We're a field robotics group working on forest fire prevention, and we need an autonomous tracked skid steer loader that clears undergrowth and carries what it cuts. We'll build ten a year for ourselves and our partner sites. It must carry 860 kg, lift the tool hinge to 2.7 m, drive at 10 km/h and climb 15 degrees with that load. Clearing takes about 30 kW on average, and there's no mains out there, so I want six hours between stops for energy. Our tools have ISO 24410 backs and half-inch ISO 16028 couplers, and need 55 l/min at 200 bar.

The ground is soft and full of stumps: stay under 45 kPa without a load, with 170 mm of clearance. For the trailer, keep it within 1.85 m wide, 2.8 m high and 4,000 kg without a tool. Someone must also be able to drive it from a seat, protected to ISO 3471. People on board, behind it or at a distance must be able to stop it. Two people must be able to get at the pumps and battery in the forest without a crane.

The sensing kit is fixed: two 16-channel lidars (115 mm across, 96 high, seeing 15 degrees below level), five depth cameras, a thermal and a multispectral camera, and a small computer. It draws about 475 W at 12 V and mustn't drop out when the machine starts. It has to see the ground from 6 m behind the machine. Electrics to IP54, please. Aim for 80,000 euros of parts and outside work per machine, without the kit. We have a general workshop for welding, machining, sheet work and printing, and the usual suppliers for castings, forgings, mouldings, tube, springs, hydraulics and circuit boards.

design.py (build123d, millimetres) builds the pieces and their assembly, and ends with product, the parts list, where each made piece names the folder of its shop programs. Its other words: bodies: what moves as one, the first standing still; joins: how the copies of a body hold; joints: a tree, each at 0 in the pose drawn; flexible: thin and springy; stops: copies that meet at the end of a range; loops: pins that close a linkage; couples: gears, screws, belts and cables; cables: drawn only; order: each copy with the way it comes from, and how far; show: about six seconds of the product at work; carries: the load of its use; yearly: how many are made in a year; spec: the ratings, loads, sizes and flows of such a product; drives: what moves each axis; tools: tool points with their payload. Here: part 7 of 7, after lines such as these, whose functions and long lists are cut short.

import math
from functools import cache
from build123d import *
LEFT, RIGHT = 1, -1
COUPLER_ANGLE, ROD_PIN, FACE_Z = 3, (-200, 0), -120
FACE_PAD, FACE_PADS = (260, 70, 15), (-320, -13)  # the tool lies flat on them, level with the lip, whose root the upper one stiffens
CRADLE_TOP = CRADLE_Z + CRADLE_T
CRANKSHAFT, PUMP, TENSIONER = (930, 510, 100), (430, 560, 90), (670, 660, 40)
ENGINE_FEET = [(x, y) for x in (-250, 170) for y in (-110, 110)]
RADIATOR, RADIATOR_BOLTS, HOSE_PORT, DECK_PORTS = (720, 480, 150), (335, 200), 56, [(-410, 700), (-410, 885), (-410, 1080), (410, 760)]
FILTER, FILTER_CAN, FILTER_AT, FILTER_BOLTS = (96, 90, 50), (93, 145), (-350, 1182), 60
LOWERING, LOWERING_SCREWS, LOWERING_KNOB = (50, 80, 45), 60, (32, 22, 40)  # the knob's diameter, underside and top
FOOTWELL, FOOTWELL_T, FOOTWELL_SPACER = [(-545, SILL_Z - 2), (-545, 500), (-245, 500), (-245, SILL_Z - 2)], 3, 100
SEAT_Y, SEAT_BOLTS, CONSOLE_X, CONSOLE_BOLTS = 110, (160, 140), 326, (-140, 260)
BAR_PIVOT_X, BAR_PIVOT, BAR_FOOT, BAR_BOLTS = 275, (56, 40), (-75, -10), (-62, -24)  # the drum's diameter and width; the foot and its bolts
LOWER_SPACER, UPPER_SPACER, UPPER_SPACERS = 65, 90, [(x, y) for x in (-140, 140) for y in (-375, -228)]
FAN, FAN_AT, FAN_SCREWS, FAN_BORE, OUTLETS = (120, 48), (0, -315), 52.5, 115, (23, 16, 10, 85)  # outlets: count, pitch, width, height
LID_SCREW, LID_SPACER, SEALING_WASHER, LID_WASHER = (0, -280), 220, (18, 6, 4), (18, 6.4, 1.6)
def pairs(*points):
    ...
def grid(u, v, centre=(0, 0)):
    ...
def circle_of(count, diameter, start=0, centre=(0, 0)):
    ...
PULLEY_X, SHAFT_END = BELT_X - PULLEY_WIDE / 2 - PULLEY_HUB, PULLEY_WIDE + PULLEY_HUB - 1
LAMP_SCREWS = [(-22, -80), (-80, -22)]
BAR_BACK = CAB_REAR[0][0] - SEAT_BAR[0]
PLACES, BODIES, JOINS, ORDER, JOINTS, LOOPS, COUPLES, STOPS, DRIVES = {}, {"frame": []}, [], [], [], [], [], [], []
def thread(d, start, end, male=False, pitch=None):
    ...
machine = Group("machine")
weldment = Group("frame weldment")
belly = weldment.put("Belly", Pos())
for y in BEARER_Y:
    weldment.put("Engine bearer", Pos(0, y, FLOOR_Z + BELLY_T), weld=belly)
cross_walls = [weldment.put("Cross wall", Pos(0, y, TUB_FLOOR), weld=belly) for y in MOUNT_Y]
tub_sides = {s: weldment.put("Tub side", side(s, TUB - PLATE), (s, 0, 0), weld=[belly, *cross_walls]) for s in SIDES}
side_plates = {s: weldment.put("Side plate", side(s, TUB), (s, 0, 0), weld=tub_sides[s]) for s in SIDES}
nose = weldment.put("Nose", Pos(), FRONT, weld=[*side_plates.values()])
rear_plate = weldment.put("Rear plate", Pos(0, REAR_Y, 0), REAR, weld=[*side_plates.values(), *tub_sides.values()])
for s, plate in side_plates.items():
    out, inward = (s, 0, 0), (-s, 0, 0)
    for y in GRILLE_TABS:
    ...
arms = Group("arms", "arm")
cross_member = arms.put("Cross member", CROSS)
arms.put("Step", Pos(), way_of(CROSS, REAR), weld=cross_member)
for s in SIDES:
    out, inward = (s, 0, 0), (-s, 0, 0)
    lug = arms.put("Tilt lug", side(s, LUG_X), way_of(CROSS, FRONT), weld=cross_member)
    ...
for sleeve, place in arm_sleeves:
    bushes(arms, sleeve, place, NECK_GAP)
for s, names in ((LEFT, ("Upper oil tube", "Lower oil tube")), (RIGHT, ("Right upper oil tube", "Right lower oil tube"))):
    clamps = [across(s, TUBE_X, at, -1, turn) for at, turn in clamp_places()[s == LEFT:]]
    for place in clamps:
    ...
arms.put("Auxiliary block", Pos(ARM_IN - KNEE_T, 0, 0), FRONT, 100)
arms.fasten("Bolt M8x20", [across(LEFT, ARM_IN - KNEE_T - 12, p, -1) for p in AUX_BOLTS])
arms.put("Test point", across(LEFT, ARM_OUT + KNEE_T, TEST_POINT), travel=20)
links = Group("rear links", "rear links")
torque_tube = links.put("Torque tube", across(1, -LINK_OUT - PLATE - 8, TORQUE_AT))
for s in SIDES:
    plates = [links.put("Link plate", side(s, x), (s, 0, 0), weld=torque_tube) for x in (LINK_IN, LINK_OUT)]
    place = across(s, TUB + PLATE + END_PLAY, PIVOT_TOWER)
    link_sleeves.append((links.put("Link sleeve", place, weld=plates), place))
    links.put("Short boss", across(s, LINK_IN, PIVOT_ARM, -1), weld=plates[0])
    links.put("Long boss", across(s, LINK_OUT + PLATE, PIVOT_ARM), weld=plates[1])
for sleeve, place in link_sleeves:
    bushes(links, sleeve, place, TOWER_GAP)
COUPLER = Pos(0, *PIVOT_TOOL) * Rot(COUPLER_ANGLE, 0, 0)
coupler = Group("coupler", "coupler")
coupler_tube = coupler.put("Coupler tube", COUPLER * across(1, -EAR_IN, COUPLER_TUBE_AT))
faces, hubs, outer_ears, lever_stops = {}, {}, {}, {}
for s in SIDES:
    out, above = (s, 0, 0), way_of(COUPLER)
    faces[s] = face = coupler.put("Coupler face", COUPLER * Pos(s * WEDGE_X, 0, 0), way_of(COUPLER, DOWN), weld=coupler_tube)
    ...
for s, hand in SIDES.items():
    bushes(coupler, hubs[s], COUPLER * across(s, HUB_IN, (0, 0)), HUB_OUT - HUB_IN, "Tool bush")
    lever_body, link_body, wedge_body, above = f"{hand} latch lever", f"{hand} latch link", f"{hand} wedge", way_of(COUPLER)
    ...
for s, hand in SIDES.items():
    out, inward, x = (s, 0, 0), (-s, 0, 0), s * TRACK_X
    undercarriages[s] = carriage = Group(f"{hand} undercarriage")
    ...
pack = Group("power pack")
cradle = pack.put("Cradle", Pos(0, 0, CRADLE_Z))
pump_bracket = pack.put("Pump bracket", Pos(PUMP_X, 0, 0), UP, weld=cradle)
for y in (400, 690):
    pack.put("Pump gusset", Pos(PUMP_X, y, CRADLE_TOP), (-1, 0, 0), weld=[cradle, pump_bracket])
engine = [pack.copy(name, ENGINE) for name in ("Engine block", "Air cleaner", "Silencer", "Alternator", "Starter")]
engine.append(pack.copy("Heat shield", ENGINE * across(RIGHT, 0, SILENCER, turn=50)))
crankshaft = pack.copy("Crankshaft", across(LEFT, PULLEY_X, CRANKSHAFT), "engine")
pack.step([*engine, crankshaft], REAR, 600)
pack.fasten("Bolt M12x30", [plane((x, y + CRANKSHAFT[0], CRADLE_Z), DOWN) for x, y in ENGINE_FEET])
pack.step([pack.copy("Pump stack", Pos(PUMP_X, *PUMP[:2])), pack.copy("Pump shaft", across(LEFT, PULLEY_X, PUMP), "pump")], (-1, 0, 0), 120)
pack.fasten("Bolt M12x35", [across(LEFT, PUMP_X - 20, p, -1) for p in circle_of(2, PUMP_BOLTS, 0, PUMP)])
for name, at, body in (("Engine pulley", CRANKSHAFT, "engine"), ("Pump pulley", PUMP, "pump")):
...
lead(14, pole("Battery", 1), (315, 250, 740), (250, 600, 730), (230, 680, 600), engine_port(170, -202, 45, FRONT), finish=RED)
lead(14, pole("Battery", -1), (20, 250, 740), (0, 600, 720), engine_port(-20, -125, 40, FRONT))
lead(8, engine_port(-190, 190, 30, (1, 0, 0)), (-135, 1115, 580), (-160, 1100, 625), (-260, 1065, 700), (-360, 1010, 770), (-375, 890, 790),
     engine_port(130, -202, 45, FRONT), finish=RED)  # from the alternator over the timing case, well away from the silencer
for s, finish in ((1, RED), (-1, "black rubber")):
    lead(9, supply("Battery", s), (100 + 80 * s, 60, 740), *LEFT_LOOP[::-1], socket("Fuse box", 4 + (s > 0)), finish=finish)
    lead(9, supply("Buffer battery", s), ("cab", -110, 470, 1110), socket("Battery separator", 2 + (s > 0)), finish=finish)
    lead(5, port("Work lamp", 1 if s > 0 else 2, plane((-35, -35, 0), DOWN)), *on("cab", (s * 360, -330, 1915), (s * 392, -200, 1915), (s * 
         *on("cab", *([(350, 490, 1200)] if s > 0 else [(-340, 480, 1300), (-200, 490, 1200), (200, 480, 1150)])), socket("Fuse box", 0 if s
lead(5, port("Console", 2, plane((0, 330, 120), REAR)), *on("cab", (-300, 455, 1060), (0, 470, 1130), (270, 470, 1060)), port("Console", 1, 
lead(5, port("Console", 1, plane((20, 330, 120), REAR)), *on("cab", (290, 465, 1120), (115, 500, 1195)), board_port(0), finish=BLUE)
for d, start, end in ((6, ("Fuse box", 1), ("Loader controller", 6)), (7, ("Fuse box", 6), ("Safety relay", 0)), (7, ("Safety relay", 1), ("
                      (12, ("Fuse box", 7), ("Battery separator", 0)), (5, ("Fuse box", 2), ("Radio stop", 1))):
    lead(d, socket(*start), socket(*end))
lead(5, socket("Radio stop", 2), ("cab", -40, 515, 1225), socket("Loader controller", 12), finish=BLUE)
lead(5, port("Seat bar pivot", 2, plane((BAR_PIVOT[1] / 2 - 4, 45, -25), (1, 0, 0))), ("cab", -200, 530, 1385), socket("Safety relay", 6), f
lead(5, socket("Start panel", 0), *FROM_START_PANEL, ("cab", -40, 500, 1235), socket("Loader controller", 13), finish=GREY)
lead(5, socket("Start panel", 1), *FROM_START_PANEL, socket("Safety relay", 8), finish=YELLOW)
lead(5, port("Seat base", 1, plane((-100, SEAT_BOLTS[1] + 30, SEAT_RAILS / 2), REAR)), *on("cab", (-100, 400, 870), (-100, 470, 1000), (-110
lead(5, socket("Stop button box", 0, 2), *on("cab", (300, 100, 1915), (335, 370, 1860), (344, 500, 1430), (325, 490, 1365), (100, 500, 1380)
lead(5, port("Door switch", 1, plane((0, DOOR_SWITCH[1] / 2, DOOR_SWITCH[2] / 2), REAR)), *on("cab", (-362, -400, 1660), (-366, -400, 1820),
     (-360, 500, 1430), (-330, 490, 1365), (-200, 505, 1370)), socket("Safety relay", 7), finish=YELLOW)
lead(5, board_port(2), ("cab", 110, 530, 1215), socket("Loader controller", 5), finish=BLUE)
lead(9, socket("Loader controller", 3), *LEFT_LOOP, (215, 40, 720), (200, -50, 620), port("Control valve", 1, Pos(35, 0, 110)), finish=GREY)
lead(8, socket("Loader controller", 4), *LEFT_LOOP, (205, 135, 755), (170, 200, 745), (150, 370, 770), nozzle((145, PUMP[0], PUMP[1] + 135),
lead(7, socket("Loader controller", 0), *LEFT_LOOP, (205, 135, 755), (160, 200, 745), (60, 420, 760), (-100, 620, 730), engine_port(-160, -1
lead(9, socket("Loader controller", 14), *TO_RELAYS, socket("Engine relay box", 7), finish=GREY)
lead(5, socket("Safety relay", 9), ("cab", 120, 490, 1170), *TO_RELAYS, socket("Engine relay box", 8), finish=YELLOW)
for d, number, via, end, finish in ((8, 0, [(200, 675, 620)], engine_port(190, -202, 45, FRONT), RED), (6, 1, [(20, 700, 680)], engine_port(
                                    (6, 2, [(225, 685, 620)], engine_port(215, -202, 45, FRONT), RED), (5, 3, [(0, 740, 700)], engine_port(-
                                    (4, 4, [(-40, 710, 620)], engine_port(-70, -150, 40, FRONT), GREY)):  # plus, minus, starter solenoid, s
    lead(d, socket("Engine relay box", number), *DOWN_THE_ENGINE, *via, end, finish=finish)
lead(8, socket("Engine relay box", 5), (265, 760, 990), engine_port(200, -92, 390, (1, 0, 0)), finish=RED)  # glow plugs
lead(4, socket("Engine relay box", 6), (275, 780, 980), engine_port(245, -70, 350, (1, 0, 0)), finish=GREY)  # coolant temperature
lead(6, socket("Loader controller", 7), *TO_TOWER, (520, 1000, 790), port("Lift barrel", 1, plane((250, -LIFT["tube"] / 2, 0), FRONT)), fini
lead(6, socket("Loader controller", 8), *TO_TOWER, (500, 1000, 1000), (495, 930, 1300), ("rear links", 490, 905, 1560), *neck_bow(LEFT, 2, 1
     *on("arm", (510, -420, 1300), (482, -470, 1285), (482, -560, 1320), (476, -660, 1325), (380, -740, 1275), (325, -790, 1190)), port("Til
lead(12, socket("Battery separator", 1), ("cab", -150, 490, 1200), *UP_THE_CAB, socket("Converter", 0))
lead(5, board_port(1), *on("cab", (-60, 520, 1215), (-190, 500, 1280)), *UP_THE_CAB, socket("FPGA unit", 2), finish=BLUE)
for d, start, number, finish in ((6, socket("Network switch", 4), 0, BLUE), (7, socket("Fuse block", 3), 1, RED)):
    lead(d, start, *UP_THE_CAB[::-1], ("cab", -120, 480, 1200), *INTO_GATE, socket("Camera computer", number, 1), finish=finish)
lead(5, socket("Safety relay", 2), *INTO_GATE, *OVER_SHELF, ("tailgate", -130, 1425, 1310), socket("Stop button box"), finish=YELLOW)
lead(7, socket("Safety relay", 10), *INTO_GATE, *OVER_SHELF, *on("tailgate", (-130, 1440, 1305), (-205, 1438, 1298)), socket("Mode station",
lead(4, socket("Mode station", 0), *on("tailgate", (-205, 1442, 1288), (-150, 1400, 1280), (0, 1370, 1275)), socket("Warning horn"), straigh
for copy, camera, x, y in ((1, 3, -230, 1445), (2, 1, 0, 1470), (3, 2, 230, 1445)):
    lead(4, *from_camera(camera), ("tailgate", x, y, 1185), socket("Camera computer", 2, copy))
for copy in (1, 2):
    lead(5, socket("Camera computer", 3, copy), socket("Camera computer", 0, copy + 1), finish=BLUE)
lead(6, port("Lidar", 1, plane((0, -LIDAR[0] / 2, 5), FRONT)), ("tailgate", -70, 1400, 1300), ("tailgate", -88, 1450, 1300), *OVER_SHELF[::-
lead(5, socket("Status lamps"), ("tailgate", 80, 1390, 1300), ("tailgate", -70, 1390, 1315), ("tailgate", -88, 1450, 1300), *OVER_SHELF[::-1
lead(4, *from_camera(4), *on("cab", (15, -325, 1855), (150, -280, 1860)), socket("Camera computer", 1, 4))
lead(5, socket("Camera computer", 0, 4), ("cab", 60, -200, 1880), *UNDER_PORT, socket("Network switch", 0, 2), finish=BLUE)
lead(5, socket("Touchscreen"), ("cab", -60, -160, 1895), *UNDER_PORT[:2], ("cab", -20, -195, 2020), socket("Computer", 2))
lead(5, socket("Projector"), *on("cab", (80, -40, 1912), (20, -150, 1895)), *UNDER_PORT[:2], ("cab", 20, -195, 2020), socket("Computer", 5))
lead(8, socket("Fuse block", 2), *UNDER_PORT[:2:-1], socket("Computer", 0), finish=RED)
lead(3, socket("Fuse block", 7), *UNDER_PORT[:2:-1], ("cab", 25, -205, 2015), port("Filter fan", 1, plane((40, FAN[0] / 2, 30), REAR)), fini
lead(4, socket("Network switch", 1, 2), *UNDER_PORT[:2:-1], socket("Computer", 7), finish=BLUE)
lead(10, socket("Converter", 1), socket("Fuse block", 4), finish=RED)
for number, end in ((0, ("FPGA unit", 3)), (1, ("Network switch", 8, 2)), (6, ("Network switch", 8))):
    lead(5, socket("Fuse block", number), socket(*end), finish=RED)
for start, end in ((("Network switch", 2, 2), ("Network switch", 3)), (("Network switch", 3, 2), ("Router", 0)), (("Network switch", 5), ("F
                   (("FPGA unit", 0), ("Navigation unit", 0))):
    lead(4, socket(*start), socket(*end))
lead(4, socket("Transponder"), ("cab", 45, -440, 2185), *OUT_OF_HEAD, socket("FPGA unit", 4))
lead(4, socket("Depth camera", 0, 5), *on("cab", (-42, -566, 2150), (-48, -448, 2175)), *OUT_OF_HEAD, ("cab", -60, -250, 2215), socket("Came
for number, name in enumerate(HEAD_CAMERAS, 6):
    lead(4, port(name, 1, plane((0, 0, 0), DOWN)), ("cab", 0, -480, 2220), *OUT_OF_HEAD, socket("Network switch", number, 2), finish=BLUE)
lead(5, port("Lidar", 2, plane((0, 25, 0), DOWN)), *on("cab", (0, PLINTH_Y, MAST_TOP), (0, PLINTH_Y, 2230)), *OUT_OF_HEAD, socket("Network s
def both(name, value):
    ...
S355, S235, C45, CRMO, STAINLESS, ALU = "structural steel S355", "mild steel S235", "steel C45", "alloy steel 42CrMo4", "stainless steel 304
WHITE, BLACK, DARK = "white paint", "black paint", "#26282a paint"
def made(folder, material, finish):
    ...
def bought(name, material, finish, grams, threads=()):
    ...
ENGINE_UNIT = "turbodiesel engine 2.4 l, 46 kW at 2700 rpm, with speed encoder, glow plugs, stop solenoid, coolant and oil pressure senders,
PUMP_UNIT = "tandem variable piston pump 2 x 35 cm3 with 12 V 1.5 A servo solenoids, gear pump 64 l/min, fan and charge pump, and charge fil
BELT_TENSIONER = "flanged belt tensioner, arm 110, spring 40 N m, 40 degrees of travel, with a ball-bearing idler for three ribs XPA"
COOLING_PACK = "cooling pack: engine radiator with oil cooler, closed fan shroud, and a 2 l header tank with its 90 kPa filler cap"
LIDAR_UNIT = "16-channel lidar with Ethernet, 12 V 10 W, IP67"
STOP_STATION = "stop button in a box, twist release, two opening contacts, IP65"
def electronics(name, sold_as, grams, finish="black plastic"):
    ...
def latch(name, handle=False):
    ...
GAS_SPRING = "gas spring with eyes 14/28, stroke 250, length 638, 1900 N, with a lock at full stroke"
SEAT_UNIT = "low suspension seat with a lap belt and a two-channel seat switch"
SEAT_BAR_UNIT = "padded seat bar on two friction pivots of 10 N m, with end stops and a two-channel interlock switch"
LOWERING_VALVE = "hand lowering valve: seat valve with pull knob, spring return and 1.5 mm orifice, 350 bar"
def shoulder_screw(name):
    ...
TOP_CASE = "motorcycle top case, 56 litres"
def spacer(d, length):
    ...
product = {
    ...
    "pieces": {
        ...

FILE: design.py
        "Engine block": bought(ENGINE_UNIT, "cast iron", "#4d5560 paint", 186000, [thread(12, (*p, CRADLE_TOP - CRANKSHAFT[1]), (*p, CRADLE_TOP - CRANKSHAFT[1] + 25)) for p in ENGINE_FEET]),
        "Crankshaft": bought(ENGINE_UNIT, "steel", "steel", 1100, [thread(10, (0, 0, SHAFT_END), (0, 0, SHAFT_END - 25))]),
        "Air cleaner": bought(ENGINE_UNIT, "PP", "black plastic", 2400),
        "Silencer": bought(ENGINE_UNIT, "aluminised steel", "grey steel", 7500),
        "Alternator": bought(ENGINE_UNIT, "aluminium", "aluminium", 5200),
        "Starter": bought(ENGINE_UNIT, "steel", "black paint", 5500),
        "Pump stack": bought(PUMP_UNIT, "cast iron", "dark grey paint", 64000),
        "Pump shaft": bought(PUMP_UNIT, "steel", "steel", 450, [thread(10, (0, 0, SHAFT_END), (0, 0, SHAFT_END - 25))]),
        "Tensioner arm": bought(BELT_TENSIONER, "aluminium", "aluminium", 900),
        "Tensioner wheel": bought(BELT_TENSIONER, "steel", "blackened steel", 1100),
        "Belt": bought("banded cogged V-belt, three ribs XPA, 1600 long", "rubber", "black rubber", 700),
        "Engine mount": bought("engine mount 75 x 50, M12 stud and tapped hole", "steel plates bonded to an elastomer core", "black rubber", 520, [thread(12, (0, 0, 0), (0, 0, -18), True), thread(12, (0, 0, 50), (0, 0, 32))]),
        "Radiator": bought(COOLING_PACK, "aluminium", "aluminium", 17000, [thread(8, (*p, 0), (*p, 16)) for p in grid(*RADIATOR_BOLTS)]),
        "Oil cooler": bought(COOLING_PACK, "aluminium", "black paint", 8500),
        "Blower": bought("axial blower 400 with hydraulic motor and finger guard, 4500 m3/h", "PA6-GF30", "black plastic", 6500),
        "Tank pad": bought("self-adhesive sponge rubber strip 50 x 4.5", "foam", "black rubber", 25),
        "Oil filler grommet": bought("rubber grommet for a 40 mm hole, wall 6", "rubber NBR", "black rubber", 8),
        "Hose grommet": bought("rubber grommet for a 56 mm hole, wall 4", "rubber NBR", "black rubber", 11),
        "Oil filler": bought("filler breather with dipstick, for a 40 mm hole", "PA6", "black plastic", 60),
        "Tank bush 20": bought("rubber tank bush for a 20 mm hole, wall 6", "rubber NBR", "black rubber", 4),
        "Tank bush 40": bought("rubber tank bush for a 40 mm hole, wall 6", "rubber NBR", "black rubber", 8),
        "Return filter": bought("spin-on return filter with head and bypass, 10 um, 100 l/min", "aluminium head, steel can", "white paint", 1500, [thread(8, (*p, 0), (*p, 16)) for p in circle_of(2, FILTER_BOLTS)]),
        "Fuel pickup": bought("push-in fuel pickup with dip tube and self-closing strainer, for a 20 mm bush", "PA6", "black plastic", 25),
        "Fuel nipple": bought("push-in tank nipple for 6 mm fuel hose, for a 20 mm bush", "PA6", "black plastic", 5),
        "Fuel sender": bought("push-in capacitive fuel level sender, 12 V, 170 long, for a 20 mm bush", "PA6", "black plastic", 45),
        "Suction nipple": bought("push-in tank nipple for 32 mm suction hose, for a 40 mm bush", "zinc steel", "zinc steel", 130),
        "Return diffuser": bought("push-in return nipple with diffuser tube, 240 long, for a 40 mm bush", "PA6", "black plastic", 160),
        "Drain nipple": bought("push-in tank nipple for case drain hose, for a 20 mm bush", "zinc steel", "zinc steel", 35),
        "Level switch": bought("push-in oil level switch with temperature sender, 12 V, for a 20 mm bush", "PA6", "black plastic", 20),
        "Control valve": bought("three-spool valve, 12 V 2 A proportional solenoids, lift and tilt lock valves, brake valve, relief at 228 bar", "cast iron", "dark grey paint", 19000),
        "Battery": bought("starter battery 12 V 100 Ah", "lead-acid in PP", "black plastic", 26000),
        "Battery fuse": bought("battery pole clamp with a 100 A cube fuse", "tinned brass and PA6", "red plastic", 110),
        "Tailgate": made("tailgate", S235, WHITE),
        "Gate cap": made("gate_cap", S235, WHITE),
        "Arm support": made("arm_support", S355, "red paint"),
        "Support post": made("support_post", S235, WHITE),
        "Latch cam": made("latch_cam", S235, "zinc steel"),
        "Rack rail": made("rack_rail", S235, BLACK),
        "Rack post": made("rack_post", S235, BLACK),
        "Rack stay": made("rack_stay", S235, BLACK),
        "Rack foot": made("rack_foot", S235, BLACK),
        "Rack tab": made("rack_tab", S235, BLACK),
        "Shelf": made("shelf", S235, BLACK),
        "Lidar post": made("lidar_post", S235, BLACK),
        "Camera bracket": made("camera_bracket", S235, BLACK),
        "Tube plug": bought("ribbed end plug for 40 x 40 x 3 tube", "LDPE", "black plastic", 14),
        "Gate grommet": bought("rubber grommet for a 40 mm hole, wall 5", "rubber EPDM", "black rubber", 8),
        "Cable grommet": bought("rubber grommet for a 40 mm hole, wall 4", "rubber EPDM", "black rubber", 8),
        "Hinge pin": {"bought": "ISO2338 12x50"},
        "Lidar washer": bought("large washer 6.4 x 30 x 1.5", "steel", "zinc steel", 8),
        "Cam washer": {"bought": "ISO7089 M6"},
        "Gate latch": latch("gate"),
        "Gate handle": latch("gate", True),
        "Door latch": latch("door"),
        "Door handle": latch("door", True),
        "Inside handle": bought("inside lever handle for a 10 mm square", "zinc", "red paint", 190),
        "Lidar": bought(LIDAR_UNIT, "aluminium", "#dcdcdc paint", 780, [thread(6, (0, 0, 0), (0, 0, 12))]),
        "Lidar window": bought(LIDAR_UNIT, "PC", "#0e9aa7 plastic", 90),
        "Stop button": bought(STOP_STATION, "PA6", "red plastic", 30),
        "Stop button box": electronics("Stop button box", STOP_STATION, 150, "yellow plastic"),
        "Status lamps": electronics("Status lamps", "bar of ten status LEDs, 12 V 3 W, IP67", 110),
        "Depth camera": electronics("Depth camera", "colour and depth camera, USB 3, 5 V 3 W", 72, "aluminium"),

        "Camera computer": electronics("Camera computer", "acquisition computer with USB 3 and Ethernet, 12 V 12 W, IP65", 260),
        "Cab floor": made("cab_floor", S235, BLACK),
        "Footwell": made("footwell", S235, BLACK),
        "Footwell back": made("footwell_back", S235, BLACK),
        "Footwell side": made("footwell_side", S235, BLACK),
        "Lower front post": made("lower_front_post", S355, BLACK),
        "Left upper front post": made("left_upper_front_post", S355, BLACK),
        "Right upper front post": made("right_upper_front_post", S355, BLACK),
        "Lower rear post": made("lower_rear_post", S355, BLACK),
        "Upper rear post": made("upper_rear_post", S355, BLACK),
        "Header corner": made("header_corner", S355, BLACK),
        "Header": made("header", S355, BLACK),
        "Cab sill": made("cab_sill", S355, BLACK),
        "Roof rail": made("roof_rail", S355, BLACK),
        "Rear header": made("rear_header", S355, BLACK),
        "Cab front": made("cab_front", S235, BLACK),
        "Cab side": made("cab_side", S355, BLACK),
        "Cab back": made("cab_back", S235, BLACK),
        "Roof": made("roof", S355, BLACK),
        "Cab boss": made("cab_boss", S355, BLACK),
        "Gas spring pad": made("gas_spring_pad", S355, BLACK),
        "Hinge sleeve": made("hinge_sleeve", C45, "zinc steel"),
        "Window rail": made("window_rail", S235, BLACK),
        "Drip rail": made("drip_rail", S235, BLACK),
        "Grab handle": made("grab_handle", S235, BLACK),
        "Door frame": made("door_frame", S235, BLACK),
        "Door tube": made("door_tube", S235, BLACK),
        "Door pane": made("door_pane", "PC", "clear"),
        "Buffer battery tray": made("buffer_battery_tray", S235, BLACK),
        "Buffer battery bar": made("buffer_battery_bar", S235, BLACK),
        "Board box": made("board_box", "ASA", "grey plastic"),
        "Board lid": made("board_lid", "ASA", "grey plastic"),
        "CAN board": made("can_board", "FR4", "green plastic"),
        "Tapping screw": {"bought": "TAPPING 2.9x9.5"},
        "Side glass": bought("toughened side glass, 4 mm", "glass", "clear", 7000),
        "Rear glass": bought("toughened rear glass, 4 mm", "glass", "clear", 2200),
        "Window gasket": bought("window gasket for 4 mm glass in 4 mm sheet, with a locking cord and its pull tag", "rubber EPDM", "black rubber", 380),
        "Harness grommet": bought("rubber grommet for a 50 mm hole, wall 4", "rubber EPDM", "black rubber", 10),
        "Door seal": bought("hollow door seal of sponge rubber, 18 x 9.5", "foam", "black rubber", 220),
        "Door switch": bought("inductive safety switch, two channels, range 6 mm, 12 V, IP67", "PBT", "yellow plastic", 40),
        "Work lamp": bought("triangular cab work lamp, 12 V 35 W", "PC", "#cfc9a8 plastic", 160, [thread(4, (*p, 0), (*p, 8)) for p in LAMP_SCREWS]),
        "Gas spring tube": bought(GAS_SPRING, "steel", "black paint", 420),
        "Gas spring rod": bought(GAS_SPRING, "steel", "chrome", 450),
        "Foot screw": shoulder_screw("Foot screw"),
        "Head screw": shoulder_screw("Head screw"),
        "Footwell spacer": spacer(10, FOOTWELL_SPACER),
        "Buffer battery fuse": bought("battery pole clamp with a 60 A cube fuse", "tinned brass and PA6", "red plastic", 110),
        "Seat base": bought(SEAT_UNIT, "steel", "black paint", 9000, [thread(8, (*p, 0), (*p, 18)) for p in grid(*SEAT_BOLTS)]),
        "Seat": bought(SEAT_UNIT, "steel pan with vinyl cover", "#9c1f2a plastic", 9500),
        "Seat bar": bought(SEAT_BAR_UNIT, "padded steel tube", "black plastic", 2900),
        "Console": bought("armrest console with two-axis CAN joystick, 12 V", "ABS", "black plastic", 3600, [thread(8, (0, y, 0), (0, y, 18)) for y in CONSOLE_BOLTS]),
        "Buffer battery": bought("buffer battery 12 V 18 Ah, AGM", "lead-acid in ABS", "dark grey plastic", 5600),
        "Loader controller": electronics("Loader controller", "loader controller with CAN, 20 solenoid drivers of 3 A, 6 encoder inputs and 8 analogue inputs, 12 V", 1300, "aluminium"),
        "Fuse box": electronics("Fuse box", "fuse box with isolator switch, 80 A main fuse and ten blade fuses", 700),
        "Battery separator": electronics("Battery separator", "battery separator with ideal diode, 12 V 80 A, charge limit 8 A, and a 50 A fused output that goes off with its input", 450, "aluminium"),
        "Safety relay": electronics("Safety relay", "safety relay with eight two-channel inputs, monitored reset and start-warning delay, 12 V, contacts 25 A and 6 A", 420, "yellow plastic"),
        "Radio stop": electronics("Radio stop", "radio receiver for remote control and remote stop, with CAN and two stop contacts, 12 V 3 W", 380),
        "Touchscreen": electronics("Touchscreen", "touchscreen 10 inch, 12 V 10 W", 900),
        "Projector": electronics("Projector", "LED projector, 12 V 30 W", 400),
        "Pod plate": made("pod_plate", ALU, "aluminium"),
        "Lower deck": made("lower_deck", ALU, "aluminium"),
        "Upper deck": made("upper_deck", ALU, "aluminium"),
        "Mast": made("mast", ALU, "aluminium"),
        "Mast cheek": made("mast_cheek", ALU, "aluminium"),
        "Left head shell": made("left_head_shell", "ASA", "white plastic"),
        "Right head shell": made("right_head_shell", "ASA", "white plastic"),
        "Left head crown": made("left_head_crown", "ASA", "white plastic"),
        "Right head crown": made("right_head_crown", "ASA", "white plastic"),
        "Plinth": made("plinth", "ASA", "white plastic"),
        "Depth pane": made("depth_pane", "PC", "clear"),
        "Pod sleeve": made("pod_sleeve", S235, "zinc steel"),
        "Right upper oil tube": made("right_upper_oil_tube", S235, "zinc steel"),
        "Right lower oil tube": made("right_lower_oil_tube", S235, "zinc steel"),
        "Trough floor": made("trough_floor", S355, BLACK),
        "Screen rail": made("screen_rail", S235, BLACK),
        "Mullion strip": made("mullion_strip", S235, BLACK),
        "Tailpipe": made("tailpipe", STAINLESS, "stainless steel"),
        "Tailpipe flange": made("tailpipe_flange", STAINLESS, "stainless steel"),
        "Tailpipe spacer": bought("spacer sleeve 8.4 x 16 x 10", STAINLESS, "stainless steel", 11),
        "Heat shield": bought(ENGINE_UNIT, "aluminised steel", "grey steel", 1200),
        "Fill hose": bought("fuel fill hose 45 x 54 with wire helix, 1650 long", "rubber NBR", "black rubber", 1700),
        "Hose clamp": {**bought("worm-drive hose clip 40 to 60, band 12 x 0.8, DIN 3017-1", STAINLESS, "stainless steel", 28), "flexible": True},
        "Fill hose grommet": bought("rubber grommet for a 64 mm hole, wall 4", "rubber NBR", "black rubber", 13),
        "Lowering valve": bought(LOWERING_VALVE, "steel", "zinc steel", 1200, [thread(6, (*p, 0), (*p, -14)) for p in circle_of(2, LOWERING_SCREWS, 90)]),
        "Lowering knob": bought(LOWERING_VALVE, "PA6", "red plastic", 25),
        "Seat bar pivot": bought(SEAT_BAR_UNIT, "steel", "black paint", 1100, [thread(8, (0, BAR_BACK, z), (0, BAR_BACK - 16, z)) for z in BAR_BOLTS]),
        "Engine relay box": electronics("Engine relay box", "engine relay box, 12 V: start and glow relays of 70 A with 50 A fuses, fuel relay with a 5 A fuse, IP67", 450),
        "Start panel": electronics("Start panel", "start panel with key switch (stop, run, start) and lit reset button, 12 V", 260),
        "Mode station": electronics("Mode station", "control station with two-channel key switch (off, manned, remote) and reset button, 12 V, IP65", 280, "yellow plastic"),
        "Warning horn": electronics("Warning horn", "sounder with flashing lamp, 12 V 6 W, 105 dB, IP65", 220, "#e08a1e plastic"),
        "Left rim reflector": bought(TOP_CASE, "acrylic", "#d4d6d8 plastic", 10),
        "Right rim reflector": bought(TOP_CASE, "acrylic", "#d4d6d8 plastic", 10),
        "Case catch": bought(TOP_CASE, "PA6", "grey plastic", 1.3),
        "Pod buffer": bought("anti-vibration mount 40 x 20, two M8 studs of 23", "steel plates bonded to an elastomer core", "black rubber", 70, [thread(8, (0, 0, 0), (0, 0, -23), True), thread(8, (0, 0, 20), (0, 0, 43), True)]),
        "Filter fan": bought("filter fan 120 x 120 with mat, M4 inserts on 105 centres, 12 V 32 W, 355 m3/h free, 300 Pa, IP54", "PBT", "black plastic", 450, [thread(4, (*p, 0), (*p, 9)) for p in grid(FAN_SCREWS, FAN_SCREWS)]),
        "Lower spacer": spacer(8, LOWER_SPACER),
        "Upper spacer": spacer(6, UPPER_SPACER),
        "Lid spacer": spacer(6, LID_SPACER),
        "Case base": bought(TOP_CASE, "PP", "black plastic", 2100),
        "Case band": bought(TOP_CASE, "PP", "#b9bcbe paint", 700),
        "Case lid": bought(TOP_CASE, "PP", "#35383b plastic", 1700),
        "Case latch": bought(TOP_CASE, "PA6", "black plastic", 18),
        "Case lock": bought(TOP_CASE, "zinc", "chrome", 7),
        "Case button": bought(TOP_CASE, "PA6", "grey plastic", 2),
        "Case handle": bought(TOP_CASE, "PA6", "black plastic", 38),
        "Left reflector": bought(TOP_CASE, "acrylic", "#a9adb3 plastic", 40),
        "Right reflector": bought(TOP_CASE, "acrylic", "#a9adb3 plastic", 40),
        "Sealing washer": bought("rubber washer 6 x 18 x 4", "rubber EPDM", "black rubber", 1),
        "Lid washer": bought("large washer 6.4 x 18 x 1.6", STAINLESS, "stainless steel", 3),
        "Pod boot": bought("rubber cable boot for two 40 mm holes, 20 apart", "rubber EPDM", "black rubber", 22),
        "Outlet mat": bought("filter mat G3, 8 thick", "foam", "grey rubber", 10),
        "Mat clip": bought("split push clip for a 10 mm hole, grip 13", "PA6", "black plastic", 1),
        "Lid seal": bought("self-adhesive sponge rubber strip 6 x 4", "foam", "black rubber", 8),
        "Multispectral camera": bought("multispectral camera with lens, Ethernet, 12 V 4 W", "aluminium case", "black paint", 240, [thread(3, (*p, 0), (*p, 7)) for p in pairs((12, 0))]),
        "Thermal camera": bought("thermal camera with lens, Ethernet, 12 V 3 W", "aluminium case", "black paint", 130, [thread(3, (*p, 0), (*p, 7)) for p in pairs((12, 0))]),
        "Computer": electronics("Computer", "Mini-ITX computer with graphics card, 16 GB and fans that draw through its floor, 12 V 250 W", 3600),
        "FPGA unit": electronics("FPGA unit", "FPGA board with quad-core processor, RS-485, Ethernet and two USB ports, cased, 12 V 24 W", 380, "aluminium"),
        "Converter": electronics("Converter", "DC converter 9 to 16 V in; 12 V 45 A out", 650, "aluminium"),
        "Fuse block": electronics("Fuse block", "fuse block with minus bar and seven blade fuses, 12 V 60 A", 160),
        "Network switch": electronics("Network switch", "gigabit switch with eight ports that pass 12 V on, each limited to 2 A, 5 W", 220, "#27407a paint"),
        "Router": electronics("Router", "wireless router, 12 V 8 W", 200),
        "Navigation unit": electronics("Navigation unit", "RTK satellite receiver with inertial unit and antenna, 5 V 3 W", 160, "#d9661f paint"),
        "Transponder": electronics("Transponder", "ultra-wideband transponder, 5 V 1 W", 45, "white plastic"),
        "Bolt M8x12": {"bought": "ISO4017 M8x12"},
        "Bolt M8x16": {"bought": "ISO4017 M8x16"},
        "Bolt M8x20": {"bought": "ISO4017 M8x20"},
        "Bolt M8x30": {"bought": "ISO4017 M8x30"},
        "Bolt M8x80": {"bought": "ISO4017 M8x80"},
        "Bolt M8x170": {"bought": "ISO4017 M8x170"},
        "Bolt M8x200": {"bought": "ISO4017 M8x200"},
        "Bolt M10x16": {"bought": "ISO4017 M10x16"},
        "Bolt M10x25": {"bought": "ISO4017 M10x25"},
        "Bolt M10x65": {"bought": "ISO4017 M10x65"},
        "Bolt M12x25": {"bought": "ISO4017 M12x25"},
        "Bolt M12x30": {"bought": "ISO4017 M12x30"},
        "Bolt M12x35": {"bought": "ISO4017 M12x35"},
        "Bolt M12x45": {"bought": "ISO4017 M12x45"},
        "Bolt M16x30": {"bought": "ISO4017 M16x30"},
        "Bolt M16x35": {"bought": "ISO4017 M16x35"},
        "Bolt M16x40": {"bought": "ISO4017 M16x40"},
        "Bolt M16x50": {"bought": "ISO4017 M16x50"},
        "Lock nut M5": {"bought": "ISO7040 M5"},
        "Lock nut M8": {"bought": "ISO7040 M8"},
        "Lock nut M10": {"bought": "ISO7040 M10"},
        "Lock nut M12": {"bought": "ISO7040 M12"},
        "Screw M3x8": {"bought": "ISO4762 M3x8"},
        "Screw M3x10": {"bought": "ISO4762 M3x10"},
        "Screw M4x8": {"bought": "ISO4762 M4x8"},
        "Screw M4x10": {"bought": "ISO4762 M4x10"},
        "Screw M4x16": {"bought": "ISO4762 M4x16"},
        "Screw M5x16": {"bought": "ISO4762 M5x16"},
        "Screw M6x12": {"bought": "ISO4762 M6x12"},
        "Screw M6x16": {"bought": "ISO4762 M6x16"},
        "Screw M6x20": {"bought": "ISO4762 M6x20"},
        "Screw M8x16": {"bought": "ISO4762 M8x16"},
        "Screw M8x25": {"bought": "ISO4762 M8x25"},
        "Screw M10x130": {"bought": "ISO4762 M10x130"},
    },
    "bodies": BODIES,
    "joins": JOINS,
    "joints": JOINTS,
    "loops": LOOPS,
    "couples": COUPLES,
    "stops": STOPS,
    "drives": DRIVES,
    "tools": [{"on": faces[LEFT], "at": list((COUPLER * Pos(0, -190, FACE_Z - FACE_PAD[2])).position), "payload_kg": 860}],
    "carries": [{"on": ["Seat-1"], "newtons": 1000}, {"on": ["Step-1"], "newtons": 1500}],

    # Supply. The alternator (14 V, 90 A) charges the starter battery (12 V, 100 Ah), which feeds the starter and, through 100 A on its pole, the fuse box
    # (isolator over the left console, 80 A). At 14 V the rails draw 70 A together:
    #   3 A, fuse 5 A: loader controller, with the CAN gateway, the joysticks and the start panel. It reads the encoders of tracks, lift, tilt and engine, the levels of fuel and oil,
    #      the temperatures of coolant and hydraulic oil, and the engine's oil pressure.
    #      The gateway makes 5 V and 3.3 V, lies between the joysticks' bus and the controller's, and takes the FPGA unit's commands over RS-485.
    #   0.3 A, fuse 2 A: radio receiver. It puts the hand transmitter's drive, lift, tilt, start and stop commands on the controller's bus, ahead of the computer's.
    #   18 A, fuse 25 A: solenoids, through the safety relay, on 17 of the controller's 20 drivers, by the grey cables: four on the pumps and one for the engine's speed (1.5 A),
    #      six on the spools, two lock valves and the brake valve (2 A), of each pair only one at a time; and the coils of the start, glow and fuel relays (0.2 A).
    #      The safety relay opens on either stop button (cab roof, rear rack) and on the radio stop, and, at manned, when the seat is empty, its bar up or the door unlatched.
    #      Its inputs have yellow cables. Then the pumps centre, the lock valves shut and the springs close the track brakes.
    #      The engine relays hang on its second contact, which only a stop or a key opens: the stop solenoid drops, and the engine stops too.
    #      The key for off, manned or remote is outside, on the rear rack; at remote the joysticks are dead, and an open door or a taken seat opens the relay.
    #      After a stop or a turn of that key it stays open until it is reset: at manned on the start panel; at remote on the mode station and then,
    #      from a distance, on the transmitter, after which the horn sounds and flashes for 5 s.
    #   5 A, two fuses of 5 A: work lamps.
    #   43 A, fuse 60 A: battery separator. It charges the buffer battery (60 A on its pole) with 8 A at most, and its diode keeps that from the starter,
    #      so the pod stays up through a start. Its 50 A output feeds the converter in the pod, for a load of 475 W.
    #   The converter gives 12 V 45 A to the fuse block: computer with screen and projector 30 A, rear rack 7.5 A, FPGA unit, each switch and the filter fan 5 A.
    #      The blue cables to lidars, cameras and camera computers carry Ethernet and a 12 V pair. Depth cameras, navigation unit and transponder hang on USB.
    # The engine relay box takes plus from the starter's stud, through a fusible link, to the starter's solenoid (35 A), the glow plugs (40 A) and the stop solenoid (1.5 A, on to run).
    #   The controller glows and cranks on the start key, or at remote on a command. It drops the fuel relay on low oil pressure, low hydraulic oil, coolant over 110 C or oil over 95 C.
    "cables": CABLES,
    "order": [*ORDER, *machine.steps],
    "show": [
        {"move": {**both("sprocket", 360), "lift": -40, "tilt": -170, "engine": 2160}, "seconds": 1.5},
        {"move": {**both("sprocket", 540), "tilt": -260, "engine": 3240}, "seconds": 0.8},
        {"move": {"lift": 500, "tilt": -100, "left sprocket": 360, "right sprocket": 720, "engine": 6480}, "seconds": 2.2},
        {"move": {"tilt": 40, "engine": 7560}, "seconds": 0.8},
        {"move": {**both("sprocket", 0), "lift": 0, "tilt": 0, "engine": 10800}, "seconds": 2},
    ],
    "spec": {"grams": 3390000, "size": [1676, None, 2490], "volts": 12, "ip": 54},
}
